**Background**

Car-body plants and the integrators who equip them order robots from a catalogue. They need a floor-standing six-axis robot arm for spot-welding guns and body panels. A stopped line costs them more than the robot does, so this is a middle-priced product in which reliability comes before the last saving. The maker builds heavy production machinery and plans 3,000 arms a year.

**Goals**

- Carry 210 kg, with the load's centre up to 300 mm ahead of the tool face and 200 mm off its axis, and hold it still in any working pose.
- Reach 2,655 mm from the upright axis to the wrist's centre.
- Work all round the base with no blind sector, and pass a load over the top to a station behind.
- Tilt the tool at least 110° each way and roll it a full turn each way.
- Reach 80°/s on the three main axes, 105°/s on the next two and 170°/s in tool roll.
- Return to a taught point within ±0.5 mm.
- Run two shifts a day. Any motor must be replaceable without dismantling the arm.

**Constraints**

- Tool face to ISO 9409-1-125-6-M10.
- The base stands within 900 × 700 mm. The arm weighs no more than 1,450 kg and can be lifted by crane or fork truck.
- The existing control cabinet has six 200 V servo amplifiers: three of 30 A, one of 15 A and two of 10 A. They give 2.5 times that for seconds. Brakes get 90 V.
- The tool needs 24 V power, signals and air at 5 bar from a point on the moving arm.
- The load must not fall when power fails. The three main axes need hard limits behind the controller's.
- Weld spatter and dust are normal, and cables must not snag.
- The maker's deburring drum takes pieces up to 300 mm long, and hand deburring is scarce.

The designer's answer:

**What 210 kg at three metres asks**

The load weighs 210 × 9.81 = 2,060 N. Its centre lies 235 + 300 = 535 mm ahead of the bend axis and 200 mm to the side, so 571 mm away: 1,180 N m at J4 and J5. Tool roll, J6, sees 2,060 × 0.2 = 412 N m.

Reach comes from three lengths. The shoulder stands 312 mm ahead of J1. The lower arm is 1,075 mm and leans 76° forward, which gives 1,043 mm. From elbow to wrist centre it is 1,280 mm along and 225 mm across, so 1,300 mm. Together that is 2,655 mm.

**No blind sector at the base**

Cables should rise on the J1 axis, where a turn only twists them. A motor on that axis would block them, so it stands 160 mm to the side. A 22-tooth pinion drives a 138-tooth gear round a pipe of 68 mm bore, and that gear drives a hollow reducer.

A fixed lug against a fixed post would lose the angle that both occupy. Here the lug swings a loose stopper against one of two pins, so the hard limits lie at 182° each way.

**Lifting, and passing over the top**

A parallel linkage could keep the elbow motor low, but it locks when its links fall in line. Passing over the top swings the forearm 180°, from level in front to level behind. J3 therefore has its motor and reducer at the elbow, the same motor and size of reducer as J2, and turns through 268°.

With the arm stretched, the load alone puts about 2,060 × 2.9 = 6,000 N m on J2, while the chosen reducer is rated at 4,900. A motor for load and arm together, at the speed required, would exceed the 30 A amplifier, so a spring balancer shares the work. Its rod pulls an eye 200 mm behind the shoulder. At full lean it pulls 33 kN on a lever of about 0.2 m and takes off 6,600 N m.

One spring of the same rate and stress would need 31 mm wire and about 11 active coils; with its two end coils it would be about 400 mm long when solid. Only 259 mm remains at full lean. Three nested springs of 24, 19 and 15 mm wire fit, each centred on its own step. They are 42CrMo4, hardened in oil and shot-peened, and reach about 800 MPa.

**Keeping motors out of the wrist**

Motors for J5 and J6 at the wrist would put 26 kg 1.28 m out, adding 330 N m at J3, and would need cables through two more joints. All three wrist motors sit above the elbow instead; with the forearm level, their weight hardly loads J3. Three concentric shafts run through the forearm. The price is a differential: turning J4 disturbs J5 and J6, and J5 disturbs J6, so the controller must compensate.

The inner shaft is 20 mm thick and turns at up to 2,600 rpm. Over its free span of about 1.06 m it would whirl near 2,150 rpm, so a bronze bush steadies it inside the middle shaft.

**A hand held from both sides**

The J5 reducer's own bearings take a tilting moment of 2 kN m, but J4 can deliver 3,900 N m at its peak. A hand hung on that reducer alone would overload it. The hand is therefore a fork with a crossed roller bearing, 70 × 90 × 10 mm, on the far side, 172 mm away. It sees 3,900 / 0.172 = 23 kN at that peak, or 24 kN with half the load's weight, and bears about 30 kN at rest.

J5 is driven by one mitre pair. J6's drive turns a corner, crosses to the hand through three spur gears, and turns again into its reducer.

**Iron for the links, hard steel for the gears**

The links are hollow, with bosses, seats and ribs on many sides. Welding and then machining 3,000 sets would take too much labour, so base, turret, arm, casings and wrist are sand-cast ductile iron, with draft and with 3 mm left on most machined faces. Aluminium would be lighter, but the same forearm would bend about 2.4 times as far. The forearm tube is 146 mm outside and 126 mm inside. Even J3's whole peak of 12,000 N m stresses it to 12,000,000 / 136,000 = 88 MPa.

Gears are case-hardened 16MnCr5, and the three long shafts are 42CrMo4. Brackets, panels and cable covers are cut sheet. The connector panel is 298 mm long so that it fits the deburring drum.

**What each axis needs and gets**

All motors are bought servos with brakes and absolute encoders. The reducers are bought cycloidal units: one minute of arc at J1 already moves the tool face 0.84 mm, which rules out ordinary gearboxes.

- J1: load and stretched arm have an inertia of about 3,500 kg m² (estimate). The peak of 11,000 N m gives 3.1 rad/s², so 95°/s is reached in about half a second.
- J2 and J3: 30 N m × 197 = 5,900 N m at standstill, 4,900 lasting in motion, 12,000 peak. With the load 300 mm ahead, each holds an estimated 5,500 N m when stretched forward.
- J4: 1,180 N m needed, 1,600 available.
- J5: 1,180 needed, 1,340 available, which leaves 160 N m for the hand's own weight. That would carry 69 kg even at the tool face, and the hand is lighter.
- J6: 412 needed, 750 available.

**One harness through the arm**

The harness is clamped in the base, rises through the pipe and is clamped again on the turret. The 880 mm between shares half a turn each way. It loops past the shoulder, runs in a partly covered channel in the lower arm and loops to the elbow. Tool power, signals and air end on a panel below the forearm's root. Saddles have rubber liners, and sleeves keep spatter off the main runs; the last stretch to each encoder lies bare and needs a sleeve up to its plug.

**Assembly and service**

The arm is built upward from the base: J1 reducer, turret, J2 reducer, lower arm, elbow, forearm with its shafts. The wrist is built on a bench and slides on to splines. Wrist motors follow, then the harness. The balancer goes in last, with two jack screws holding its disc until the pins are home.

Every motor comes off with four screws and its plugs. It takes its brake with it, so the link must be propped first. J2 and J3 each need a bolted lock that holds the link both ways, because the balancer can also lift an unloaded arm at J2, and an upright forearm can fall to either side at J3; its strength has to be worked out. Each gear room has grease ports.

**Check against the brief**

- Load: wrist torque met. J2 and J3 hold it stretched forward at about 28 of 30 N m, but above their lasting rating in motion, so long work there must be limited. How much of a shift will you spend there? Unlimited work would take larger, slower reducers at both joints.
- Holding in any pose: missed. With the forearm laid over backward J2 needs about 6,250 N m, or 32 N m at the motor. It can pass through, but must rest on the brake. J2 needs a ratio of about 225 instead of 197: 6,250 / 225 = 28 N m, and the motor's 3,200 rpm still gives 85°/s. That leaves J2, like J3, only 2 N m in hand on estimated weights, so both must be worked out again once the first castings are weighed.
- Reach: met, 2,655 mm.
- All round and over the top: met, ±180° at J1 and 268° at the elbow.
- Tilt and roll: met, ±125° and ±360°.
- Speed: met, 95, 90 (85 with the new ratio) and 95°/s, then 120, 120 and 190°/s. Lasting torque holds only up to half speed; above that, full torque is for seconds.
- Repeatability and two-shift life: to be tested, the harness in torsion above all.
- Motor replacement: met once J2 and J3 have their locks.
- Tool face: met, six M10 on 125 mm.
- Base: met, 807 × 620 mm with its sockets.
- Mass: met, 1,240 kg budgeted; heavy castings may bring it near 1,300. For lifting, the base has threads for eyebolts and fork brackets, which are accessories. Two M20 eyebolts carry 1,720 kg at 45°; the lifting pose and the fork brackets have still to be worked out.
- Amplifiers and brakes: met; the motors draw 30, 15 and 10 A at stall.
- Tool services: met, 24 V at 4 A, six signals and an 8 mm air hose.
- Power failure: met; J2's and J3's brakes hold 50 × 197 = 9,850 N m against 6,250 and 5,500, and the wrist's at least 12 × 125 = 1,500 against 1,180 and the hand.
- Hard limits: fitted on J1 to J3, but buffers and stopper are last resorts, to be replaced after a crash at speed. J1 can bring ½ × 3,500 × 1.66² = 4,800 J; whether its stopper, and the buffers at J2 and J3, stop the loaded arm must be worked out before release.
- Spatter, dust and snagging cables: to be tested.
- Deburring: the panel fits the drum; larger castings have chamfers drawn on most pilots and seats, and their other machined edges must be broken by machine too.
- Cost: not costed; castings and bought units need quotes first.

The fork bearing has a margin of only about 1.25 at J4's peak, and J6's reducer, which takes 2 kN m of tilting, then sees about 3,900 × 0.36 / 0.535 = 2,600 N m. The controller must hold J4's and J5's peaks to about 2,900 N m, or a stronger reducer must go in. The springs' fatigue life between 460 and 800 MPa must be worked out and also needs a test.

The model that follows doesn't yet have J2's new ratio, the two joint locks or the encoder sleeves. The arm can't be released until all of them are in.

design.py (build123d, millimetres) builds the pieces and their assembly, and ends with product, the parts list, where each made piece names the folder of its shop programs. Its other words: bodies: what moves as one, the first standing still; joins: how the copies of a body hold; joints: a tree, each at 0 in the pose drawn; after: joints that move first; stops: copies that meet at the end of a range; loops: pins that close a linkage; couples: gears, screws, belts and cables; springs: their two ends; cables: drawn only; order: each copy with the way it comes from, and how far; show: about six seconds of the product at work; stands: false if it is held, hung or bolted down; mounted: what a wall, door or bench holds; yearly: how many are made in a year; spec: the ratings, loads, sizes and flows of such a product; drives: what moves each axis; tools: tool points with their payload; harnesses: wires and cables with their ends, holds and runs, cut to length; tolerances: datums, sizes and fits that matter, by piece. Part 1 of 5:

FILE: design.py
"""Heavy six-axis industrial robot arm: 210 kg payload, 2,655 mm reach."""

import math
from contextlib import contextmanager
from functools import cache
from typing import NamedTuple

from build123d import *


# ---------------------------------------------------------------- kinds of feature
# "way" is the side that the tool comes from; levels are coordinates along that axis,
# and a point is the other two coordinates: (y, z), (x, z) or (x, y).

class Seat(NamedTuple):
    """A machined round face or bore; boss is the diameter left standing, lead the chamfer of a fit."""
    way: str
    d: float
    floor: float
    top: float
    at: tuple = (0, 0)
    boss: float = 0
    lead: float = 0


class Flat(NamedTuple):
    """A machined oblong face."""
    way: str
    size: tuple
    floor: float
    top: float
    at: tuple = (0, 0)


class Holes(NamedTuple):
    """A pattern of holes; tapped if it has a pitch; sunk is a counterbore's diameter and height over top; twist, if a 118 degree drill ends it; flat, for a spot face."""
    way: str
    d: float
    top: float
    depth: float
    points: list
    pitch: float = 0
    sunk: tuple = ()
    reamed: bool = False
    twist: bool = False
    flat: bool = False


class Round(NamedTuple):
    """A turned piece along z: from start, steps of (diameter, where it ends), outside and inside."""
    start: float
    outer: list
    inner: list = []


class Teeth(NamedTuple):
    module: float
    count: int
    start: float = 0
    end: float = 0
    angle: float = 20
    backlash: float = 0.04  # off each gear's teeth


class Mitre(NamedTuple):
    """Straight bevel teeth on a 45 degree cone whose apex is the origin."""
    module: float
    count: int
    width: float


class Strip(NamedTuple):
    """Bent sheet: the corners (x, z) of its middle line, its width along y, and the radius inside its bends."""
    path: list
    width: float
    thickness: float
    radius: float


class Plate(NamedTuple):
    """Flat sheet: its outline, cut windows, cut holes as (diameter, points), and drilled holes."""
    outline: list
    thickness: float
    windows: list = []
    holes: list = []
    drilled: list = []


class Housing(NamedTuple):
    """A heavy-duty socket's bulkhead housing: its length, cut-out and screws."""
    length: float
    cut: tuple
    screws: list


class Motor(NamedTuple):
    square: float
    flat: float
    length: float
    cap: tuple
    pilot: float
    circle: float
    bolt: int
    flange: float
    shaft: tuple
    key: tuple
    brake: float


class Reducer(NamedTuple):
    """Along z from the case's seat; pilot, flange, body and carrier are (diameter, where it ends); bearing is (bore, outside, width) of the two main ones."""
    pilot: tuple
    flange: tuple
    body: tuple
    carrier: tuple
    bore: list
    discs: tuple
    pins: int
    sun: int
    crank: Teeth
    journal: float
    bearing: tuple
    case_holes: Holes
    carrier_holes: list
    dowel: Holes
    marked: bool = False


def polar(radius, angle, at=(0, 0)):
    return at[0] + radius * math.cos(math.radians(angle)), at[1] + radius * math.sin(math.radians(angle))


def circle(d, count, first=0, at=(0, 0)):
    return [polar(d / 2, first + 360 * k / count, at) for k in range(count)]


def groups(d, count, step, first=60):
    """Three groups of holes on one circle, between a reducer's crankshafts."""
    return [polar(d / 2, first + 120 * g + step * (k - (count - 1) / 2)) for g in range(3) for k in range(count)]


def grid(us, vs):
    return [(u, v) for u in us for v in vs]


def oblong(u0, u1, v0, v1, radius=0):
    return [(u0, v0, radius), (u1, v0, radius), (u1, v1, radius), (u0, v1, radius)]


def swung(points, angle, at=(0, 0)):
    """Points turned anticlockwise about the origin, then moved to at."""
    c, s = polar(1, angle)
    return [(at[0] + p[0] * c - p[1] * s, at[1] + p[0] * s + p[1] * c, *p[2:]) for p in points]


def all_round(quarter):
    return [p for angle in range(0, 360, 90) for p in swung(quarter, angle)]


def centred(size, at=(0, 0), radius=0):
    return oblong(at[0] - size[0] / 2, at[0] + size[0] / 2, at[1] - size[1] / 2, at[1] + size[1] / 2, radius)


def tapped(way, d, top, depth, points, sunk=()):
    return Holes(way, d, top, depth, points, PITCH[d], sunk)


def clear(way, d, top, depth, points, sunk=0):
    return Holes(way, CLEARANCE[d], top, depth, points, sunk=(COUNTERBORE[d], sunk) if sunk else ())


def nipple_port(way, top, depth, points, sunk=()):
    return Holes(way, 8, top, depth, points, 1, sunk)


def plug_port(way, top, depth, points, sunk=()):
    return Holes(way, 12, top, depth, points, 1.5, sunk)


def pin_hole(way, d, top, at):
    """For one half of the spring pin that clocks a bolted joint."""
    return Holes(way, d, top, CLOCKING_PINS[d] / 2 + 0.5, [at])


def gauge_hole(way, top, depth, at):
    """With its axis at zero, a gauge pin passes from such a hole in one link into that of the next."""
    return Holes(way, 8, top, depth, [at], reamed=True)


def zero_dot(way, top, at):
    """With its axis at zero, it stands at the line on the reducer's case."""
    return Holes(way, 3, top, 1, [at])


def earth_point(way, top, at):
    return tapped(way, 6, top, 12, [at])


def spline(count, start=0, end=0):
    return Teeth(1, count, start, end, 25, SPLINE_PLAY / 2)


def motor_bolts(motor, at=(0, 0)):
    return circle(motor.circle, 4, 45, at)


# ---------------------------------------------------------------- shop standards
PITCH = {4: 0.7, 5: 0.8, 6: 1, 8: 1.25, 10: 1.5, 12: 1.75, 16: 2, 20: 2.5}
CLEARANCE = {4: 4.5, 5: 5.5, 6: 6.6, 8: 9, 10: 11, 12: 13.5, 16: 17.5, 20: 24}
COUNTERBORE = {5: 10, 6: 11, 8: 14, 10: 17.5, 12: 20, 16: 26, 20: 46}
HEAD = {4: (7, 3), 5: (8.5, 4), 6: (10, 5), 8: (13, 6), 10: (16, 8), 12: (18, 10), 16: (24, 14)}  # ISO 4762: head, key
DRAFT, STOCK, SPOT_FACE = 1.5, 3, 2  # castings; the iron is EN-GJS-500-7
EDGE, DRILL_POINT, TWIST_POINT = 0.5, 0.18, 0.3  # chamfer on turned edges; the cone of a carbide and of a twist drill, in diameters
TIGHT, SLIP, EASY = 0.01, 0.04, 0.12  # on a bearing's journal; off a pilot; off a spigot between two made pieces
BOND, SPLINE_PLAY, MITRE_PLAY = 0.02, 0.02, 0.1  # in a seat with retaining compound; between a spline's flanks; in a pair of bevel gears
SHIM, SHIMS = 0.5, {17: 21, 25: 29, 35: 41}  # thickness; bore: outside
CLOCKING_PINS = {6: 12, 10: 24}  # ISO 8752: length
CORD, CORD_SEAT = 3, 4.1  # an O-ring, and the chamfer that holds it at the root of a pilot
THIN_CORD, THIN_CORD_SEAT = 1.5, 2.05
# The hand is carried by the J5 reducer's two main bearings and, 172 mm across the fork, by a crossed roller bearing; the others are ball bearings.
# The wrist's rated 1,333 N m load it with 9 kN at most, and J4's peak with 24 kN; it bears about 30 kN at rest
FORK_BEARING = "70x90"
BEARINGS = {"6200": (10, 30, 9), "6003": (17, 35, 10), "6203": (17, 40, 12), "6903": (17, 30, 7), "6005": (25, 47, 12), "6805": (25, 37, 7), "6905": (25, 42, 9),
            "6807": (35, 47, 7), "6907": (35, 55, 10), "6808": (40, 52, 7), "6012": (60, 95, 18), FORK_BEARING: (70, 90, 10), "6820": (100, 125, 13)}
SHAFT_CLIPS = {17: (16.2, 1), 24: (22.9, 1.2), 25: (23.9, 1.2), 34: (32.3, 1.5), 40: (37.5, 1.75), 58: (55, 2), 60: (57, 2)}  # DIN 471: groove, thickness
BORE_CLIPS = {40: (42.5, 1.75), 47: (49.5, 1.75)}  # DIN 472
SNAP_RING = (43.6, 48.2, 1.5)  # SB 47, which has no lugs: inside, groove, thickness
SPIGOT_RING = (68.2, 73.8, 1.5)  # SW 70, likewise: groove, outside, thickness
DOWEL_GRIP = 0.03  # dowel reamers are so much undersize for a press fit
END_PLAY = 0.3  # of a shaft between two housed bearings
NEEDLE, NEEDLE_SEAL, NEEDLE_SEAT = (40, 47, 20), (40, 47, 4), 46.97  # HK4020, its sealing ring, and their N6 seat
PIPE_SEAL, FOREARM_SEAL, WRIST_SEAL = (80, 100, 10), (65, 85, 8), (75, 90, 8)
BUFFER, ELBOW_BUFFER, BUFFER_HOLE = (50, 20), (40, 20), tapped("+Z", 8, 0, 12, [(0, 0)])

# ---------------------------------------------------------------- axes and pose
SHOULDER = (312, 670)
ARM_LENGTH, ELBOW_OFFSET, FOREARM_LENGTH, HAND_LENGTH = 1075, 225, 1280, 235
LEAN, ELBOW, ROLL, BEND = -60, -75, -15, -87
ELBOW_HUB, FOREARM_AXIS = (0, ARM_LENGTH), (0, ELBOW_OFFSET)

# ---------------------------------------------------------------- motors and reducers
MAIN_MOTOR = Motor(square=174, flat=62, length=298, cap=(172, 62), pilot=114.3, circle=200, bolt=12, flange=14, shaft=(35, 50), key=(10, 8, 32), brake=60)
WRIST_MOTOR = Motor(square=130, flat=50, length=182, cap=(104, 56), pilot=110, circle=145, bolt=8, flange=12, shaft=(24, 36), key=(8, 7, 20), brake=42)
LONG_MOTOR = WRIST_MOTOR._replace(length=232)
PILOT_HEIGHT, SOCKET_HEIGHT = 5, 16
PLUGS = {"power": (33, 40), "encoder": (30, 36), "brake": (16, 22)}  # thread, body
# The way each of these plugs points, counted from the motor's flange; None is a straight plug
PLUG_TURNS = {"J1": (0, None, 60), "J2": (-25, None, -110), "J3": (60, 75, -70), "J4": (-100, -95, -140), "J5": (125, 135, 135), "J6": (-70, -72, -100)}

# Each reducer comes with its own lip seal and needle rollers, which aren't drawn
J1_REDUCER = Reducer(pilot=(410, -46), flange=(470, 30), body=(410, 46), carrier=(356, 55), bore=[(108, 20), (125, 33), (142, 55)], discs=(-26, 14),
                     pins=52, sun=66, crank=Teeth(2, 36, 38, 52), journal=30, bearing=(331, 381, 14), case_holes=clear("+Z", 12, 30, 32, circle(442, 16, 11.25)),
                     carrier_holes=[tapped("+Z", 16, 55, 27, [polar(162, a) for a in (45, 60, 75, 90, 105, 120, 135, 150, 212, 224, 316, 328)])],
                     dowel=pin_hole("+Z", 10, 55, polar(162, 165)))
MAIN_REDUCER = Reducer(pilot=(316, -25), flange=(370, 32), body=(322, 74), carrier=(280, 85), bore=[(56, 40), (32, 85)], discs=(-3, 40),
                       pins=42, sun=18, crank=Teeth(1.25, 84, 68, 80), journal=30, bearing=(260, 300, 18), case_holes=tapped("-Z", 12, 0, 33, circle(345, 24)),
                       carrier_holes=[tapped("+Z", 12, 85, 24, groups(244, 6, 10.5)), tapped("+Z", 16, 85, 28, groups(184, 2, 19))], dowel=pin_hole("+Z", 10, 85, (-106, 0)))
J2_REDUCER = MAIN_REDUCER
J3_REDUCER = MAIN_REDUCER._replace(case_holes=clear("+Z", 12, 32, 34, MAIN_REDUCER.case_holes.points))
J4_REDUCER = Reducer(pilot=(180, -14), flange=(226, 16), body=(194, 62), carrier=(150, 68), bore=[(48, 68)], discs=(0, 30),
                     pins=52, sun=45, crank=Teeth(1.25, 33, -27, -16), journal=18, bearing=(140, 168, 12), case_holes=clear("+Z", 8, 16, 18, circle(210, 12, 15)),
                     carrier_holes=[tapped("+Z", 10, 68, 17, circle(122, 12, 15))], dowel=pin_hole("+Z", 6, 68, (-61, 0)), marked=True)
J5_REDUCER = Reducer(pilot=(186, -4), flange=(220, 41), body=(186, 43), carrier=(170, 47), bore=[(42 + BOND, 5 + END_PLAY), (37 + BOND, 30), (33, 47)], discs=(7, 25),
                     pins=28, sun=17, crank=Teeth(1.25, 49, 37, 46), journal=22, bearing=(162, 180, 9), case_holes=clear("+Z", 8, 32, 34, circle(202, 12, 15), 10),
                     carrier_holes=[tapped("+Z", 8, 47, 14, groups(152, 6, 11.8))], dowel=pin_hole("+Z", 6, 47, (-56, 0)), marked=True)
J6_REDUCER = Reducer(pilot=(142, -4), flange=(184, 18), body=(160, 58), carrier=(124, 63), bore=[(42 + BOND, 5 + END_PLAY), (37 + BOND, 40), (33, 63)], discs=(7, 30),
                     pins=40, sun=17, crank=Teeth(1.25, 34, 53, 62), journal=14, bearing=(115, 135, 9), case_holes=clear("+Z", 6, 18, 20, circle(172, 16, 11.25)),
                     carrier_holes=[tapped("+Z", 8, 63, 15, groups(100, 4, 17.5))], dowel=pin_hole("+Z", 6, 63, (-34, 0)), marked=True)

# ---------------------------------------------------------------- base
BASE_HALF, FOOT_HEIGHT, BASE_HEIGHT, BASE_CEILING, BASE_WALL = 310, 35, 132, 114, 18
J1_SEAT, BASE_REAR = 195, -465
BASE_QUARTER = [(BASE_HALF, -150, 12), (BASE_HALF, 150, 12), (238, 166, 25), (166, 238, 25)]
BASE_ROOM_QUARTER = [(290, -134, 10), (290, 134, 10), (228, 148, 30), (148, 228, 30)]
BASE_CONE = [(0, 120), (278, 120), (277, 138, 6), (244, 166, 12), (242, J1_SEAT + STOCK), (0, J1_SEAT + STOCK)]
BASE_WELL = [(0, 60), (36, 60), (37, 135), (201, 135, 8), (202, 210), (0, 210)]
BOX_HALF, BOX_HEIGHT = 168, 168
PANEL, PANEL_MIDDLE, SHEET = (298, 136), 84, 4  # the panel is short enough for the tumbler
PANEL_WINDOW = oblong(-128, 128, 36, 132, 10)
PANEL_SCREWS = grid((-139, 0, 139), (-58, 58))
SMALL_SOCKET, LARGE_SOCKET = Housing(93, (36, 66), grid((-16, 16), (-41.5, 41.5))), Housing(140, (36, 113), grid((-16, 16), (-65, 65)))  # sizes 10B and 24B
PANEL_SOCKETS = {"Power socket": (LARGE_SOCKET, (-58, -25)), "Signal socket": (SMALL_SOCKET, (-58, 25))}
PANEL_BATTERY, PANEL_AIR, PANEL_FUSE = (88, 0), (28, -20), (20, 22)
FUSE_THREAD, FUSE_HOLDER = 12, Round(-32, [(10.5, -10), (12, 0), (15, 3), (12, 12)])
BATTERY_CUT, BATTERY_SCREWS, AIR_THREAD = (64, 64), grid((-38, 38), (-26, 26)), 16
CELL, CELLS, LID_THREAD = (26, 50), grid((-14.5, 14.5), (-14.5, 14.5)), tapped("+Z", 4, 4, 10, [(0, 0)])
PANEL_THREADS = [p for size, at in PANEL_SOCKETS.values() for p in swung(size.screws, 90, at)] + swung(BATTERY_SCREWS, 0, PANEL_BATTERY)
CONNECTOR_PANEL = Plate(centred(PANEL, radius=6), SHEET, [centred(size.cut[::-1], at, 2) for size, at in PANEL_SOCKETS.values()] + [centred(BATTERY_CUT, PANEL_BATTERY, 5)],
                        [(CLEARANCE[6], PANEL_SCREWS)],
                        [tapped("+Z", 4, SHEET, 7, PANEL_THREADS), Holes("+Z", AIR_THREAD, SHEET, 8, [PANEL_AIR], 1), Holes("+Z", FUSE_THREAD, SHEET, 8, [PANEL_FUSE], 1)])
# The turret's lug swings the stopper against one pin or the other, so that J1 stops just past 180 degrees each way.
# The pin stands right behind the lug's facet: the drive's peak presses it with 40 kN, at 125 MPa on the facet and 260 in the pin
STOPPER_AT, STOPPER_SEAT, STOPPER_SWING, STOPPER_HALF, J1_STOP = (-425, 0), 248, 32, 18, 182
STOP_PIN, STOP_FACET = (25, 60), (79, 97)  # the facet's ends, along the stopper
STOPPER = oblong(-20, 135, -STOPPER_HALF, STOPPER_HALF, 17)
STOP_PINS = [swung([(sum(STOP_FACET) / 2, side * (STOPPER_HALF + STOP_PIN[0] / 2))], side * STOPPER_SWING, STOPPER_AT)[0] for side in (-1, 1)]
STOPPER_POST = [(-444, -24, 20), (-394, -104, 20), (-335, -104, 20), (-335, 104, 20), (-394, 104, 20), (-444, 24, 20)]
STOPPER_POST_ROOM = [(-407, -24, 8), (-392, -47, 8), (-353, -47, 8), (-353, 47, 8), (-392, 47, 8), (-407, 24, 8)]
J1_STOPPER = Plate(STOPPER, 20, drilled=[Holes("+Z", 16, 20, 22, [(0, 0)], reamed=True)])
BUNDLES, LINER = {"Base": 34, "Cable": 27, "Branch": 14}, 2  # each saddle grips its bundle through a split rubber liner
SADDLE_SIZES = {f"{kind} saddle": d + 2 * LINER for kind, d in BUNDLES.items()}
SADDLE_SHEET = 2
SADDLE_SCREWS = grid((-35, 35), (0,))
# The base's saddle goes on the harness outside, and its bracket is screwed on through the panel's window
BASE_BRACKET, BASE_BRACKET_SEAT, BASE_BRACKET_AT, BASE_SADDLE = Strip([(-42, 2), (0, 2), (0, -48)], 96, SHEET, 5), -235, (0, 66), (0, -30)
BASE_BRACKET_THREADS, FOOT_SCREWS = tapped("+X", 6, SHEET / 2, 8, swung(SADDLE_SCREWS, 0, BASE_SADDLE)), grid((-28,), (-36, 36))
BASE_NOTCH = oblong(-32, 32, -40, 52, 8)
J1_GAUGE, J1_GAUGE_POST = (-258, -62), 244
J1_OUTLET, J1_OUTLET_FACE = (0, 143), 286  # it leads into the grease well, under the reducer's spigot
BASE_CUTS = {
    "underside": Flat("-Z", (820, 660), 0, -STOCK, (-78, 0)),
    "reducer face": Seat("+Z", 500, J1_SEAT, J1_SEAT + STOCK),
    "reducer pilot": Seat("+Z", J1_REDUCER.pilot[0], 146, J1_SEAT, lead=CORD_SEAT),
    "pipe face": Seat("+Z", 132, BASE_HEIGHT, BASE_HEIGHT + STOCK),
    "pipe pilot": Seat("+Z", 80, BASE_CEILING - 1, BASE_HEIGHT, lead=CORD_SEAT),
    "stopper face": Flat("+Z", (150, 248), STOPPER_SEAT, STOPPER_SEAT + STOCK, (-390, 0)),
    "anchor holes": clear("+Z", 20, FOOT_HEIGHT - 2, 38, all_round([(272, 215), (215, 272)]), 3),
    "eyebolt threads": tapped("+Z", 20, FOOT_HEIGHT - 2, 39, all_round([(274, 274)]), (42, 3)),  # for DIN 580 M20, 860 kg each at 45 degrees
    "floor dowels": Holes("+Z", 16, FOOT_HEIGHT, 38, all_round([(226, 226)]), reamed=True),  # any two set the robot on its floor plate
    "reducer screws": tapped("+Z", 12, J1_SEAT, 24, J1_REDUCER.case_holes.points),
    "pipe screws": tapped("+Z", 6, BASE_HEIGHT, 10, circle(106, 4, 45)),
    "stopper screw": tapped("+Z", 12, STOPPER_SEAT - 4.2, 22, [STOPPER_AT], (16, 4.2)),  # its shoulder leaves 1 mm for the plate's rolling tolerance
    "stop pins": Holes("+Z", STOP_PIN[0] - DOWEL_GRIP, STOPPER_SEAT, STOP_PIN[1] - J1_STOPPER.thickness, STOP_PINS, reamed=True, twist=True),
    "earth screw": earth_point("-X", BASE_BRACKET_SEAT, (68, 94)),
    "panel screws": tapped("-X", 6, BASE_REAR, 11, swung(PANEL_SCREWS, 0, (0, PANEL_MIDDLE))),
    "bracket screws": tapped("-X", 8, BASE_BRACKET_SEAT, 14, swung(FOOT_SCREWS, -90, BASE_BRACKET_AT)),
    "grease outlet": plug_port("+Y", J1_OUTLET_FACE, 14, [J1_OUTLET], (18, 4)),
    "grease way": Holes("+Y", 10.5, J1_OUTLET_FACE, 88, [J1_OUTLET]),
    "gauge hole": gauge_hole("+Z", J1_GAUGE_POST, 16, J1_GAUGE),
}
for way, side in (("+Y", 1), ("-Y", -1)):
    BASE_CUTS[f"fork bracket screws {way}"] = tapped(way, 16, side * (BASE_HALF - 1), 28, grid((-105, 105), (45, 90)))
CENTRE_PIPE = Round(BASE_CEILING, [(80 - SLIP, BASE_HEIGHT), (124, 140), (80 - SLIP, 330)], [(68, 330)])
PIPE_HOLES = clear("+Z", 6, 140, 10, BASE_CUTS["pipe screws"].points)

# ---------------------------------------------------------------- turret
J1_FACE = J1_SEAT + J1_REDUCER.carrier[1]
DECK, DECK_TOP = 302, 326
J1_MOTOR_AT, J1_MOTOR_FACE = (0, -160), 360
J2_MOTOR_FACE, CUP_FLOOR, J2_SCREW_FACE, J2_SEAT, CUP_RIM = -25, -17, -2, 50, -62
RIM_CIRCLE = 221
PIVOT, BALANCER_Y, PIVOT_SPAN, PIVOT_BOSS = (-375, 625), 185, 223, 58
WALL_INSIDE = 173  # from the balancer's middle
TURRET_DISC = [(0, 242), (196, 242), (200, 248), (280, 248, 4), (280, 270, 6), (190, 272, 8), (190, 310), (0, 310)]
TURRET_DECK = [(398, -68, 20), (398, 60, 30), (245, 190, 80), (155, 396, 12), (-288, 396, 12), (-304, -48, 30), (-130, -250, 60), (110, -250, 60), (230, -100, 80)]
TURRET_RIBS = (-8, 8, 24, 40, 72, 104, 136, 168, 200, 240, 300)
TURRET_RIB = [(180, 262), (266, 262), (240, 306), (180, 306)]
LUG_FLANK = swung(swung([(along, -STOPPER_HALF, 3) for along in STOP_FACET], STOPPER_SWING, STOPPER_AT), J1_STOP) + [(290, -28, 10), (268, -52)]
TURRET_LUG = LUG_FLANK[::-1] + [(x, -y, *radius) for x, y, *radius in LUG_FLANK]
SHOULDER_RING = [(0, CUP_FLOOR), (143, CUP_FLOOR, 3), (147, -5, 5), (203, -5, 5), (206, CUP_RIM, 3), (238, CUP_RIM, 6), (240, 0), (239, 24, 8), (202, 26, 8), (200, 53), (0, 53)]
REDUCER_WELL = [(0, -60), (50, -60), (50, 12, 4), (152, 14, 8), (155, 70), (0, 70)]
RIGHT_WALL = [(150, 310), (150, 800), (75, 748, 60), (-214, 724, 200), (-305, 712, 40), (-345, 670), (-376, 600), (-374, 500, 60), (-298, 380, 80), (-296, 310)]
WALL_WINDOW = [(-200, DECK_TOP - 1), (92, DECK_TOP - 1), (66, 600, 50), (-200, 590, 50)]
LEFT_WALL = [(148, 296, 6), (148, 410, 20), (50, 452, 80), (-345, 668), (-415, 595), (-288, 385, 80), (-282, 296, 6)]
LEFT_FACE, LEFT_PADS = 394, [oblong(-182, -88, 420, 460, 10), oblong(-12, 28, 330, 400, 10)]
GUARD_SCREWS = grid((70,), (350, 390))
CABLE_GUARD = Plate(oblong(52, 176, 332, 424, 6), 2, holes=[(CLEARANCE[10], GUARD_SCREWS)])
REAR_WALL = [(-278, 315), (-254, 315), (-254, 430, 8), (-278, 430, 8)]  # ties the two walls that carry the balancer
TURRET_WEB = [(110, 310), (380, 310), (380, 520), (110, 620)]
TURRET_POSTS = [[(338, 310), (392, 310), (388, 445, 25), (445, 490), (335, 452)], [(112, 310), (146, 310), (160, 505), (126, 545)]]
FRONT_STOP_ANGLE, REAR_STOP_ANGLE, J2_STOP_RADIUS, J2_STOP_Y = -31, 152, 232, 57
FRONT_LEDGE = [(192, -8), (262, -8, 4), (258, -30, 6), (222, -56), (184, -56)]  # along and across the stop's radius
REAR_LEDGE = [(176, 82), (262, 82, 4), (258, 112, 8), (160, 120)]
FRONT_TAB = [(448, 368, 4), (472, 368, 4), (476, 540), (448, 530)]
GEAR_ROOM = [(0, 220), (147, 220), (146, 296, 5), (38, 296), (38, 350), (0, 350)]
PINION_ROOM = [(0, 262), (30, 262, 4), (31, 300, 6), (50, 312, 6), (52, 380), (0, 380)]
PIN_SCREWS = circle(76, 6)
TURRET_SADDLES = {"deck": ((-170, 175), 0), "shoulder": ((50, 305), 90), "J1": ((-186, -114), 0)}
J2_SADDLE = (134, 410)
# The harness climbs the J1 axis into the wall's window, and loops down to this bracket
TURRET_BRACKET, TURRET_BRACKET_AT, TURRET_SADDLE = BASE_BRACKET._replace(path=[*BASE_BRACKET.path[:2], (0, 158)]), (-194, -14), (0, 140)
TURRET_BRACKET_THREADS = BASE_BRACKET_THREADS._replace(points=swung(SADDLE_SCREWS, 0, TURRET_SADDLE))
TURRET_CUTS = {
    "underside": Seat("-Z", 404, 245, 242),
    "carrier pilot": Seat("-Z", J1_REDUCER.carrier[0], J1_FACE, 245, lead=1),
    "bearing seat": Seat("-Z", 125, 309 + END_PLAY, 296, lead=1),
    "bearing relief": Seat("-Z", 116, 310, 309 + END_PLAY),
    "seal seat": Seat("-Z", 100, 320, 310, lead=1),
    "pipe hole": Seat("-Z", 84, DECK_TOP + 1, 320),
    "J1 motor face": Flat("+Z", (196, 184), J1_MOTOR_FACE, J1_MOTOR_FACE + STOCK, J1_MOTOR_AT),
    "J1 motor pilot": Seat("+Z", MAIN_MOTOR.pilot, J1_MOTOR_FACE - 7, J1_MOTOR_FACE, J1_MOTOR_AT, lead=THIN_CORD_SEAT),
    "J2 motor face": Seat("-Y", 296, J2_MOTOR_FACE, J2_MOTOR_FACE - STOCK, SHOULDER),
    "J2 motor pilot": Seat("-Y", MAIN_MOTOR.pilot, J2_MOTOR_FACE + 7, J2_MOTOR_FACE, SHOULDER, lead=THIN_CORD_SEAT),
    "screw face": Seat("-Y", 374, J2_SCREW_FACE, J2_SCREW_FACE - STOCK, SHOULDER, boss=316),
    "reducer face": Seat("+Y", 378, J2_SEAT, J2_SEAT + STOCK, SHOULDER),
    "reducer pilot": Seat("+Y", MAIN_REDUCER.pilot[0], 23, J2_SEAT, SHOULDER, lead=CORD_SEAT),
    "right pivot face": Seat("-Y", 100, BALANCER_Y - PIVOT_SPAN, BALANCER_Y - PIVOT_SPAN - STOCK, PIVOT),
    "right pivot bore": Seat("-Y", NEEDLE[0], 16, BALANCER_Y - PIVOT_SPAN, PIVOT, lead=1),
    "left pivot face": Seat("+Y", 120, BALANCER_Y + PIVOT_SPAN, BALANCER_Y + PIVOT_SPAN + STOCK, PIVOT),
    "left pivot bore": Seat("+Y", NEEDLE[0], 354, BALANCER_Y + PIVOT_SPAN, PIVOT, lead=1),
    "carrier screws": Holes("-Z", CLEARANCE[16], J1_FACE, 78, J1_REDUCER.carrier_holes[0].points),
    "screw seats": Holes("+Z", COUNTERBORE[16], DECK_TOP, SPOT_FACE, J1_REDUCER.carrier_holes[0].points, flat=True),
    "carrier pin": pin_hole("-Z", 10, J1_FACE, J1_REDUCER.dowel.points[0]),
    "J1 gauge hole": gauge_hole("-Z", TURRET_DISC[2][1], 25, J1_GAUGE),
    "J1 gauge way": Holes("+Z", 14, DECK_TOP, 26, [J1_GAUGE]),
    "J1 motor screws": tapped("+Z", 12, J1_MOTOR_FACE, 24, motor_bolts(MAIN_MOTOR, J1_MOTOR_AT)),
    "J2 motor screws": tapped("-Y", 12, J2_MOTOR_FACE, 23, motor_bolts(MAIN_MOTOR, SHOULDER)),
    "reducer screws": clear("-Y", 12, J2_SCREW_FACE, 56, circle(345, 24, 0, SHOULDER)),
    "rim holes": tapped("-Y", 10, CUP_RIM, 16, [polar(RIM_CIRCLE, angle, SHOULDER) for angle in range(-45, 150, 15)]),
    "left rim holes": tapped("+Y", 10, 25, 16, [polar(RIM_CIRCLE, angle, SHOULDER) for angle in range(-15, 150, 15) if angle != 90]),
    "J2 gauge hole": gauge_hole("+Y", 25, 20, polar(RIM_CIRCLE, 90, SHOULDER)),
    "J2 gauge way": Holes("-Y", 8.5, CUP_RIM, 67, [polar(RIM_CIRCLE, 90, SHOULDER)]),
    "right pin screws": tapped("-Y", 6, BALANCER_Y - PIVOT_SPAN, 14, swung(PIN_SCREWS, 0, PIVOT)),
    "left pin screws": tapped("+Y", 6, BALANCER_Y + PIVOT_SPAN, 14, swung(PIN_SCREWS, 0, PIVOT)),
    "right wall holes": tapped("-Y", 10, -38, 16, [(-250, 689), (-160, 706), (-234, 443)]),
    "left wall holes": tapped("+Y", 10, LEFT_FACE, 16, [(-90, 385), (-90, 360), *GUARD_SCREWS]),
    "left pad holes": tapped("+Y", 10, LEFT_FACE + 4, 16, [(-110, 440), (-160, 440), (8, 346), (8, 384)]),
    "bracket screws": tapped("+Z", 8, DECK_TOP, 14, swung(FOOT_SCREWS, 180, TURRET_BRACKET_AT)),
    "saddle screws": tapped("+Z", 6, DECK_TOP, 12, [p for at, turn in TURRET_SADDLES.values() for p in swung(SADDLE_SCREWS, turn, at)]),
    "post screws": tapped("-Y", 6, CUP_RIM + 3, 12, swung(SADDLE_SCREWS, 90, J2_SADDLE)),
    "earth screw": earth_point("+Z", DECK_TOP, (-215, 270)),
    "J1 grease inlet": nipple_port("+Z", DECK_TOP, 33, [(40, 105)]),
    "J2 grease inlet": nipple_port("-Y", CUP_FLOOR, 34, [polar(116, 66, SHOULDER)]),
}
CENTRE_GEAR = Round(215, [(100 + TIGHT, 228), (108, 232), (136, 248), (126, 270), (280, 290), (108, 296), (100 + TIGHT, 309)], [(86, 309)])
CENTRE_SUN, CENTRE_WHEEL = Teeth(2, J1_REDUCER.sun, 232, 248), Teeth(2, 138, 270, 290)
# Pinions are measured from their motor's flange
J1_PINION = Round(13, [(52, 56), (38, 69), (48, 91)], [(35, 50), (9, 64), (14, 91)])
J1_PINION_TEETH = Teeth(2, 22, 69, 91)
INPUT_GEAR = Round(13, [(50, 58), (28, 128), (19, 141), (25, 156)], [(35, 50), (9, 156)])
INPUT_TEETH = Teeth(1.25, MAIN_REDUCER.sun, 141, 156)

# ---------------------------------------------------------------- lower arm: z from J2 to J3
J2_FACE = J2_SEAT + MAIN_REDUCER.carrier[1]
ELBOW_SHIFT = 97  # the elbow's drive is the shoulder's, so much further left
J3_FACE = J2_FACE + ELBOW_SHIFT
ARM_PARTING, ARM_WALL, ARM_CORNER = 244, 9, 26
SHOULDER_HUB_RADIUS, SHOULDER_HUB_FACE, ELBOW_HUB_RADIUS, ELBOW_HUB_FACE = 188, 262, 180, 338
HUB_FLOOR, EYE, EYE_BOSS = 26, (-200, 0), 56
# z, rear, front, right, left
ARM_ROWS = [(60, -150, 168, 140, 254), (160, -132, 177, 138, 259), (250, -112, 178, 141, 286), (340, -98, 178, 148, 305), (480, -78, 178, 156, 309),
            (600, -64, 176, 161, 310), (720, -72, 159, 191, 313), (830, -98, 148, 222, 322), (920, -132, 151, 231, 329), (1020, -160, 160, 232, 332)]
SHIELD_FACE, SHIELD_ROOT, SHIELD_INSIDE = 29, 166, 207
SHIELD = [(-28, 150, 6), (126, 150, 6), (192, 229, 6), (127, 284, 40), (50, 300, 40), (-28, 280, 12)]
SHIELD_FLARE = [(-100, 150, 6), (126, 150, 6), (194, 231, 6), (146, 322, 100), (66, 450, 200), (-58, 590, 12)]
SHIELD_ROOM = [(-12, 224, 4), (124, 172, 4), (171, 229, 4), (120, 270, 20), (46, 292, 20), (-14, 290, 8)]
SHIELD_ROOM_FLARE = [(-72, 215, 4), (124, 172, 4), (168, 232, 4), (132, 314, 20), (52, 434, 100), (-46, 548, 8)]
HUB_POCKET = [(16, 0, 105), (95, -136, 20), (236, 0, 162), (95, 136, 20)]
SHIELD_WINDOW = swung(centred((34, 28), radius=3), -25, (72, 263))
HUB_WINDOW = swung([(104, -52, 12), (260, -124), (260, 124), (104, 52, 12)], -60)
FORK_SLOT = [(-280, -130), (-156, -130), (-166, -45, 30), (-150, 0, 40), (-186, 120), (-280, 120)]
EYE_WIDTH, WINDOW_SPAN = 52, (172, 232)
CHANNEL_X, CHANNEL_HALF, CHANNEL_FLOOR, CHANNEL_ENDS = 48, 50, 270, (150, 872)
ARM_SADDLES, CORE_HOLES = (335, 715), (455, 595)
COVER_SEAT, COVER_SCREWS = 316, grid((CHANNEL_X - 68, CHANNEL_X + 68), (410, 640))
CABLE_COVER = Plate(oblong(CHANNEL_X - 82, CHANNEL_X + 82, 390, 660, 8), 2, holes=[(CLEARANCE[6], COVER_SCREWS)])
ARM_BOSSES = [(-48, 350), (140, 350), (-32, 690), (128, 690)]
J3_STOP_RADIUS, J3_STOP_Y, ELBOW_LUG_HALF, ELBOW_LUG_FACE = 218, 203, 17, 182
SHOULDER_LUG, ELBOW_LUG = oblong(-62, -10, 210, 262, 6), oblong(-ELBOW_LUG_HALF, ELBOW_LUG_HALF, 830, 888, 5)
LUG_RIB, LUG_RIB_HALF = [(212, 790), (256, 850, 20), (260, 905), (212, 905)], 15  # inside the arm it ties the elbow's lug to the hub, which feeds it
HUBS = {"shoulder": ((0, 0), J2_FACE, 60), "elbow": (ELBOW_HUB, J3_FACE, 90)}  # centre, seat, first crankshaft
ARM_CUTS = {
    "eye face": Seat("+Y", 100, SHOULDER_HUB_FACE - 2, SHOULDER_HUB_FACE + 1, EYE),
    "eye bore": Seat("+Y", NEEDLE[0], 205, SHOULDER_HUB_FACE - 2, EYE, lead=1),
    "gate face": Seat("+Y", 80, ELBOW_HUB_FACE + 2, ELBOW_HUB_FACE + 2 + STOCK, ELBOW_HUB),
    "pin screws": tapped("+Y", 6, SHOULDER_HUB_FACE - 2, 14, swung(PIN_SCREWS, 0, EYE)),
    "cover screws": tapped("+Y", 6, COVER_SEAT, 12, COVER_SCREWS),
    "boss holes": tapped("+Y", 10, COVER_SEAT, 10, ARM_BOSSES),
    "saddle screws": tapped("+Y", 6, CHANNEL_FLOOR, 14, [p for z in ARM_SADDLES for p in swung(SADDLE_SCREWS, 0, (CHANNEL_X, z))]),
    "earth screw": earth_point("+Y", CHANNEL_FLOOR, (CHANNEL_X + 34, 420)),
    "front buffer": tapped("+X", 8, ELBOW_LUG_HALF, 11, [(J3_STOP_Y, ARM_LENGTH - J3_STOP_RADIUS)]),
    "rear buffer": tapped("-X", 8, -ELBOW_LUG_HALF, 11, [(J3_STOP_Y, ARM_LENGTH - J3_STOP_RADIUS)]),
}
for hub, (centre, seat, crank) in HUBS.items():
    ARM_CUTS[f"{hub} face"] = Seat("-Y", 336, seat - 5, seat - 5 - STOCK, centre)
    ARM_CUTS[f"{hub} pilot"] = Seat("-Y", MAIN_REDUCER.carrier[0], seat, seat - 5, centre, lead=1)
    ARM_CUTS[f"{hub} recess"] = Seat("-Y", 32, seat + 40, seat, centre)
    ARM_CUTS[f"{hub} pin"] = pin_hole("-Y", 10, seat, swung(MAIN_REDUCER.dowel.points, crank, centre)[0])
    ARM_CUTS[f"{hub} grease outlet"] = plug_port("+Y", seat + 56, 20, [centre], (20, 75))
    for holes in MAIN_REDUCER.carrier_holes:
        ARM_CUTS[f"{hub} M{holes.d} screws"] = clear("+Y", holes.d, seat + HUB_FLOOR, HUB_FLOOR + 10, swung(holes.points, crank, centre), 3)
ARM_CUTS["inner eye bore"] = Seat("-Y", NEEDLE[0], 206, J2_FACE - 2, EYE, lead=0.5)
ARM_CUTS["J2 gauge hole"] = gauge_hole("-Y", SHIELD_FACE, 10, (0, RIM_CIRCLE))
ARM_CUTS["J3 gauge hole"] = gauge_hole("-Y", ELBOW_LUG_FACE, 10, (0, ARM_LENGTH - J3_STOP_RADIUS))

# ---------------------------------------------------------------- balancer: z from its pivot to its eye
CAN_REAR, CAN_JOINT, CAN_SEAT, CAN_FRONT, CAN_BOSS = -150, 62, 358, 385, 170
SEAT_STEP, PIVOT_FLOOR = 5, 144  # each spring has a step of its own in the case and on the disc, which centres it
CAP_OUTSIDE = [(0, CAN_REAR - STOCK), (62, CAN_REAR - STOCK), (66, -147, 6), (146, -136, 42), (151, CAN_JOINT + STOCK), (0, CAN_JOINT + STOCK)]
CAP_INSIDE = [(0, -170), (38, -170), (39, -134, 4), (132, -122, 26), (137, 80), (0, 80)]
CASE_OUTSIDE = [(0, 53), (148, 53), (142, 378, 26), (66, 382, 6), (62, CAN_FRONT + STOCK), (0, CAN_FRONT + STOCK)]
CASE_INSIDE = [(0, 40), (132, 40), (131, CAN_SEAT, 2), (102.5, CAN_SEAT), (101.5, CAN_SEAT + SEAT_STEP), (79.5, CAN_SEAT + SEAT_STEP), (78.5, CAN_SEAT + 2 * SEAT_STEP),
               (59, CAN_SEAT + 2 * SEAT_STEP, 2), (56, 360), (28, 360), (28, 410), (0, 410)]
CASE_RIB = [(140, 80), (176, 80), (138, 340)]
CAN_FLANGE = [p for a in range(0, 360, 90) for p in swung([(156, -98, 14), (156, 98, 14)], a)]
CAN_SCREWS = [polar(164, a + side) for a in range(45, 360, 90) for side in (-8, 8)]
CAN_PILOT, ROD, BUSH = 282, 45, 64
CAP_CUTS = {
    "joint face": Seat("+Z", 400, CAN_JOINT, CAN_JOINT + STOCK),
    "pilot": Seat("+Z", CAN_PILOT, CAN_JOINT - 7, CAN_JOINT, lead=1),
    "rear face": Seat("-Z", 140, CAN_REAR, CAN_REAR - STOCK),
    "joint screws": tapped("+Z", 12, CAN_JOINT, 30, CAN_SCREWS),
    "lid screws": tapped("-Z", 6, CAN_REAR, 11, circle(102, 4, 45)),
    "jack holes": tapped("-Z", 12, CAN_REAR, 22, circle(102, 2, 90)),  # with the lid off, two screws in these hold the disc while the pins go in or out
}
for way, side in (("+Y", 1), ("-Y", -1)):
    CAP_CUTS[f"pivot face {way}"] = Seat(way, 100, side * CAN_BOSS, side * (CAN_BOSS + STOCK))
    CAP_CUTS[f"pivot bore {way}"] = Seat(way, NEEDLE_SEAT, side * PIVOT_FLOOR, side * CAN_BOSS, lead=1)
CASE_CUTS = {
    "spigot end": Seat("-Z", 400, CAN_JOINT - 6, 53),
    "joint face": Seat("-Z", 400, CAN_JOINT, CAN_JOINT - 6, boss=CAN_PILOT - EASY),
    "front face": Seat("+Z", 140, CAN_FRONT, CAN_FRONT + STOCK),
    "bush seat": Seat("+Z", BUSH, CAN_SEAT - 1, CAN_FRONT, lead=1),
    "joint screws": clear("+Z", 12, CAN_JOINT + 22, 28, CAN_SCREWS),
    "screw seats": Holes("+Z", COUNTERBORE[12], CAN_JOINT + 22, SPOT_FACE, CAN_SCREWS, flat=True),
    "bush screws": tapped("+Z", 8, CAN_FRONT, 14, circle(92, 4)),
}
BALANCER_LID = Plate(oblong(-60, 60, -60, 60, 58), 4, holes=[(CLEARANCE[6], CAP_CUTS["lid screws"].points), (5, [(0, 0)])])  # vented
ROD_LENGTH, DISC_HUB = 583, (-7, 23)  # from the eye's centre to the springs' seat on the disc, and from there to the faces of its hub
ROD_THREAD, EYE_RADIUS, EYE_SHANK = (33, 2), 40, 88
NUT_SEAT, ROD_SHOULDER = (z - ROD_LENGTH for z in DISC_HUB)
BALANCER_ROD = Round(NUT_SEAT - 37, [(33, NUT_SEAT + 4), (30, NUT_SEAT + 10), (34 - SLIP, ROD_SHOULDER), (ROD - SLIP, -EYE_SHANK), (30, -EYE_SHANK + 6), (33, -EYE_SHANK + 38)])
ROD_EYE = [(-24, -EYE_SHANK), (24, -EYE_SHANK), (24, -42, 20), (EYE_RADIUS, -14, 36), (EYE_RADIUS, EYE_RADIUS, 39), (-EYE_RADIUS, EYE_RADIUS, 39), (-EYE_RADIUS, -14, 36), (-24, -42, 20)]
EYE_BORE = Seat("+Y", NEEDLE_SEAT, -EYE_WIDTH / 2 - 1, EYE_WIDTH / 2, lead=0.5)
EYE_THREAD = Holes("-Z", ROD_THREAD[0], -EYE_SHANK, 42, [(0, 0)], ROD_THREAD[1])
EYE_LOCK = Holes("+Y", 8, EYE_WIDTH / 2, EYE_WIDTH + 2, [(0, 24 - EYE_SHANK)])
SPRING_DISC = Round(-22, [(200, -12), (256, 0), (206, SEAT_STEP), (160, 2 * SEAT_STEP), (122, DISC_HUB[1])], [(74, DISC_HUB[0]), (34, DISC_HUB[1])])
ROD_LINER, ROD_WIPER = (ROD, 50, 30), (ROD, 55, 7)  # the rod runs dry in two PTFE-lined bushes, behind a wiper
GUIDE_BUSH = Round(305, [(BUSH - SLIP, CAN_FRONT), (110, CAN_FRONT + 8)], [(ROD_LINER[1], 335), (ROD + 1, 356), (ROD_LINER[1], CAN_FRONT + 1), (ROD_WIPER[1], CAN_FRONT + 8)])
BUSH_HOLES = clear("+Z", 8, CAN_FRONT + 8, 10, CASE_CUTS["bush screws"].points)
# The springs give 73 N/mm. They pull 19 kN with the arm upright and 33 kN at 76 degrees, at 460 to 800 MPa, and stay 31 mm clear of solid
SPRINGS = {"Outer spring": (256, 24, 7.5, "right"), "Middle spring": (200, 19, 10, "left"), "Inner spring": (154, 15, 13, "right")}  # outside, wire, active coils, hand
SPRING_FREE = 715
PIN_HEAD = (96, 10)
PIVOT_PIN = Round(PIVOT_FLOOR + END_PLAY - PIVOT_SPAN, [(NEEDLE[0] - 0.02, -3), (38, 0), PIN_HEAD])
EYE_PIN = Round(-125, [(NEEDLE[0] - 0.02, -3), (38, 0), PIN_HEAD])
PIN_HOLES = clear("+Z", 6, 4, 6, PIN_SCREWS, 6)
# Grease goes down each pin, comes out behind the needles, and leaves under the sealing rings' lips
PIN_NIPPLE, EYE_MIDDLE = nipple_port("+Z", 0, 8, [(0, 0)], (18, PIN_HEAD[1])), BALANCER_Y - ARM_CUTS["eye face"].floor
PIVOT_PIN_WAYS = [Holes("-Z", 7, PIVOT_PIN.start, 69, [(0, 0)])]
EYE_PIN_WAYS = [Holes("+Z", 7, -PIN_NIPPLE.depth, 2 - EYE_MIDDLE - PIN_NIPPLE.depth, [(0, 0)]), Holes("+Y", 3, NEEDLE[0] / 2, 19, [(0, EYE_MIDDLE)])]

# ---------------------------------------------------------------- elbow casing: x along the forearm, from J3
J3_MOTOR_FACE, J3_SEAT = J2_MOTOR_FACE + ELBOW_SHIFT, J2_SEAT + ELBOW_SHIFT
MOTOR_PLATE, CASING_FRONT, FOREARM_SEAT = 130, 250, 258
CASING_RIGHT, CASING_LEFT, BOX_LEFT = -105, 140, 178
PINION_DISTANCE = 99
WRIST_MOTORS = {"J4": polar(PINION_DISTANCE, 225, FOREARM_AXIS), "J5": polar(PINION_DISTANCE, 45, FOREARM_AXIS), "J6": polar(PINION_DISTANCE, 135, FOREARM_AXIS)}
CASING_BOX = [(CASING_FRONT, 262, 10), (134, 262, 5), (134, -92, 20), (76, -150, 5), (82, -174, 5), (CASING_FRONT, -112, 10)]
CASING_POCKET = [(232, 84, 10), (40, 84), (40, -168), (232, -98, 10)]
CASING_FACE = [(CASING_RIGHT, -200), (BOX_LEFT, -200), (BOX_LEFT, 102, 30), (CASING_LEFT, 158, 30), (CASING_LEFT, 300), (CASING_RIGHT, 300)]
CASING_PLATE = oblong(-141, 141, 92, 370, 16)
CASING_BOSS = [(0, 196), (100, 196), (137, 224, 12), (138, FOREARM_SEAT + STOCK), (0, FOREARM_SEAT + STOCK)]
CASING_LOBES = [(oblong(-128, 100, 236, 356, 52), 199), (oblong(-10, 128, 232, 354, 52), 222)]
CASING_WEB = [(0, 190), (72, 227, 10), (150, 227), (240, 90), (240, -104), (70, -180)]
ELBOW_RING = [(0, J3_MOTOR_FACE), (143, J3_MOTOR_FACE, 3), (147, 92, 5), (198, 92, 6), (200, J3_SEAT + STOCK, 2), (0, J3_SEAT + STOCK)]
CASING_ROOMS = [(oblong(-90, 124, 112, 250, 20), 222), (oblong(-115, 90, 250, 341, 44), 187), (oblong(4, 114, 236, 340, 44), 210)]
CASING_LUGS = [swung(oblong(196, 242, 37, 80, 5), -8), swung(oblong(196, 238, -80, -37, 5), 80)]
GAUGE_EAR = oblong(-15, 15, -J3_STOP_RADIUS - 14, -186, 10)
CASING_PADS = [oblong(150, 242, z - 15, z + 15, 13) for z in (32, -80)] + [oblong(112, 152, -88, 40, 5)]
TOOL_PLATE, TOOL_WINDOW, TOOL_PLATE_FACE = oblong(-92, 130, -98, 36, 8), oblong(-62, 100, -86, 22, 12), 253
TOOL_SOCKETS, TOOL_AIR = [(-8, -4), (-8, -58)], (76, -48)
TOOL_THREADS, TOOL_SCREWS = [p for at in TOOL_SOCKETS for p in swung(SMALL_SOCKET.screws, 90, at)], grid((-80, 118), (-86, 24))
TOOL_PANEL = Plate(TOOL_PLATE, SHEET, [centred(SMALL_SOCKET.cut[::-1], at, 2) for at in TOOL_SOCKETS], [(CLEARANCE[6], TOOL_SCREWS)],
                   [tapped("+Z", 4, SHEET, 7, TOOL_THREADS), Holes("+Z", AIR_THREAD, SHEET, 8, [TOOL_AIR], 1)])
ELBOW_BRACKET = Strip([(-52, 3), (0, 3), (0, 208)], 96, 6, 10)
BRACKET_AT, BRACKET_SEAT, BRACKET_SCREWS, BRACKET_SADDLE = (226, 216), 146, grid((-34,), (-18, 18)), (30, 160)
PLATE_SADDLE = (143, 292)
RING_PAD_ANGLE, RING_PAD_SEAT, RING_PAD_HOLES = -45, 203, tapped("+Z", 6, 0, 12, SADDLE_SCREWS)
BRACKET_THREADS = tapped("+X", 6, 3, 10, swung(SADDLE_SCREWS, 90, BRACKET_SADDLE))
CASING_CUTS = {
    "upper motor face": Flat("-X", (350, 160), MOTOR_PLATE, MOTOR_PLATE - STOCK, (0, 308)),
    "lower motor face": Flat("-X", (180, 200), MOTOR_PLATE, MOTOR_PLATE - STOCK, (-70, 160)),
    "forearm face": Seat("+X", 284, FOREARM_SEAT, FOREARM_SEAT + STOCK, FOREARM_AXIS),
    "forearm pilot": Seat("+X", 190, 242, FOREARM_SEAT, FOREARM_AXIS, lead=CORD_SEAT),
    "shaft bearing": Seat("+X", 30, 146, 156, FOREARM_AXIS, lead=0.5),
    "shaft relief": Seat("+X", 23, 144, 146, FOREARM_AXIS),
    "J3 motor face": Flat("-Y", (196, 184), J3_MOTOR_FACE, J3_MOTOR_FACE - STOCK),
    "J3 motor pilot": Seat("-Y", MAIN_MOTOR.pilot, J3_MOTOR_FACE + 7, J3_MOTOR_FACE, lead=THIN_CORD_SEAT),
    "reducer face": Seat("+Y", 380, J3_SEAT, J3_SEAT + STOCK),
    "reducer pilot": Seat("+Y", MAIN_REDUCER.pilot[0], 120, J3_SEAT, lead=CORD_SEAT),
    **{f"{axis} motor pilot": Seat("-X", WRIST_MOTOR.pilot, MOTOR_PLATE + 6, MOTOR_PLATE, at, lead=THIN_CORD_SEAT) for axis, at in WRIST_MOTORS.items()},
    "J5 pinion hole": Seat("-X", 86, 153, MOTOR_PLATE + 6, WRIST_MOTORS["J5"]),
    "J6 pinion hole": Seat("-X", 86, 153, MOTOR_PLATE + 6, WRIST_MOTORS["J6"]),
    "J4 pinion bearing": Seat("-X", 52, 187, MOTOR_PLATE + 6, WRIST_MOTORS["J4"], lead=1),
    "wrist motor screws": tapped("-X", 8, MOTOR_PLATE, 14, [p for at in WRIST_MOTORS.values() for p in motor_bolts(WRIST_MOTOR, at)]),
    "J3 motor screws": tapped("-Y", 12, J3_MOTOR_FACE, 23, motor_bolts(MAIN_MOTOR)),
    "reducer screws": tapped("+Y", 12, J3_SEAT, 26, circle(345, 24)),
    "forearm screws": tapped("+X", 12, FOREARM_SEAT, 22, circle(240, 16, 11.25, FOREARM_AXIS)),
    "forearm pin": pin_hole("+X", 10, FOREARM_SEAT, polar(120, 90, FOREARM_AXIS)),
    "gauge hole": gauge_hole("+Y", BOX_LEFT - 2, 48, (0, -J3_STOP_RADIUS)),
    "tool plate screws": tapped("+X", 6, TOOL_PLATE_FACE, 11, TOOL_SCREWS),
    "pad holes": tapped("-Y", 10, CASING_RIGHT - 7, 14, grid((170, 228), (32, -80))),
    "bracket screws": tapped("+Y", 8, BRACKET_SEAT, 13, swung(BRACKET_SCREWS, 0, BRACKET_AT)),
    "saddle screws": tapped("+Y", 6, BRACKET_SEAT, 12, swung(SADDLE_SCREWS, 90, PLATE_SADDLE)),
    "top holes": tapped("+Z", 8, 368, 12, grid((242,), (-35, 35))),
    "earth screw": earth_point("-Y", J3_MOTOR_FACE, polar(125, 150)),
    "gear grease inlet": nipple_port("-Y", CASING_RIGHT - 7, 28, [(200, 136)]),
    "gear grease outlet": plug_port("-Y", -133, 22, [(170, 295)]),
    "J3 grease inlet": nipple_port("-Y", J3_MOTOR_FACE, 42, [polar(116, 110)]),
}

# ---------------------------------------------------------------- forearm and its shafts: z along the forearm, from J3
J4_SEAT, ROOT_FLANGE = 950, 278
FOREARM_OUTSIDE = [(0, 247), (98, 247), (99, 255), (136, 256), (136, 280), (106, 281), (100, 292, 20), (74, 345, 90), (73, 872, 6), (78, 880, 6), (78, 900, 18), (115, 930, 6),
                   (115, J4_SEAT + STOCK), (0, J4_SEAT + STOCK)]
FOREARM_INSIDE = [(0, 190), (39, 190), (39, 284, 3), (76, 290, 8), (63, 345, 60), (63, 862, 8), (39, 871, 3), (39, 908, 3), (68, 914, 5), (73, 940), (73, 1010), (0, 1010)]
FOREARM_PADS, PAD_TOP = (425, 600, 772), 84
FOREARM_CUTS = {
    "spigot end": Seat("-Z", 280, 250, 247),
    "root face": Seat("-Z", 280, FOREARM_SEAT, 250, boss=190 - EASY),
    "root bearing": Seat("-Z", 95, 270, 250, lead=1),
    "root seal": Seat("-Z", FOREARM_SEAL[1], 280, 270, lead=0.5),
    "screw face": Seat("+Z", 280, ROOT_FLANGE, 282, boss=216),
    "nose face": Seat("+Z", 240, J4_SEAT, J4_SEAT + STOCK),
    "reducer pilot": Seat("+Z", J4_REDUCER.pilot[0], 935, J4_SEAT, lead=CORD_SEAT),
    "gear room": Seat("+Z", 150, 918, 935),
    "nose bearing": Seat("+Z", 95, 885, 918),
    "nose seal": Seat("+Z", FOREARM_SEAL[1], 875, 885, lead=0.5),
    "root screws": Holes("-Z", CLEARANCE[12], FOREARM_SEAT, 22, circle(240, 16, 11.25)),
    "root pin": pin_hole("-Z", 10, FOREARM_SEAT, polar(120, 90)),
    "reducer screws": tapped("+Z", 8, J4_SEAT, 16, J4_REDUCER.case_holes.points),
    "pad holes": tapped("+Y", 8, PAD_TOP, 12, grid((-16, 16), FOREARM_PADS)),
    "drain": plug_port("-X", -72, 14, [(0, 850)], (18, 3)),  # of the dry hollow between the two seals
    "grease outlet": plug_port("-X", -92, 26, [(0, 922)], (18, 23)),
}
J4_PINION, J4_PINION_TEETH = Round(8, [(44, 46), (40 + TIGHT, 53), (SHAFT_CLIPS[40][0], 54.85), (39.9, 58), (28.5, 91), (38, 109)], [(24, 36), (9, 45), (14, 109)]), Teeth(2, 17, 91, 109)
J5_PINION, J5_PINION_TEETH = Round(8, [(40, 58), (62, 76)], [(24, 36), (9, 45), (14, 76)]), Teeth(2, 29, 58, 76)
J6_PINION, J6_PINION_TEETH = Round(8, [(40, 28), (82, 45)], [(24, 36), (9, 45)]), Teeth(2, 39, 28, 45)
J4_GEAR, J4_GEAR_TEETH = Round(222, [(168, 238), (70, 252)], [(54, 252)]), Teeth(2, 82, 222, 238)
J5_GEAR, J5_GEAR_TEETH = Round(189, [(144, 205), (46, 214), (38.5, 221)], [(30, 221)]), Teeth(2, 70, 189, 205)
J6_GEAR, J6_GEAR_TEETH = Round(155.2, [(19, 159), (124, 175), (30, 183)], [(12, 183)]), Teeth(2, 60, 159, 175)
J4_SHAFT = Round(215.5, [(58, 219.85), (55, 222), (58, 240), (53, 252), (60 + TIGHT, 270), (FOREARM_SEAL[0] - SLIP, 885), (60 + TIGHT, 903 + END_PLAY), (57, 905.45), (59.9, 908.5), (52.5, 920), (58.75, 935)],
                 [(47, 219.4), (SNAP_RING[1], 221), (47, 228), (44, 935)])
J4_SHAFT_TEETH = [spline(56, J4_SHAFT.start, 240), Teeth(1.25, J4_REDUCER.sun, 920, 935)]
J5_SHAFT = Round(185, [(34, 187.4), (32.3, 189), (34, 206), (29, 221), (35 + TIGHT, 228), (38, 232), (40, 1023), (29, 1035), (34, 1055)], [(24, 1055)])
J5_SHAFT_TEETH = [spline(32, 185, 206), spline(32, 1035, 1055)]
J6_SHAFT = Round(146, [(10 + TIGHT, 155), (16, 171), (11.2, 183), (20, 1091), (11.2, 1103), (16, 1118)])
J6_SHAFT_TEETH = [spline(14, 155, 171), spline(14, 1103, 1118)]
STEADY_BUSH = Round(820, [(23.7, 840)], [(20.2, 840)])  # without it the J6 shaft would whirl at its top speed of 2,600 rpm
# Each coupling ends short of the shoulder on its bevel pinion, so that the long shafts never press on their bearings
J5_COUPLING, J6_COUPLING = Round(1023, [(42, 1088)], [(30, 1088)]), Round(1091, [(22, 1146)], [(12, 1146)])
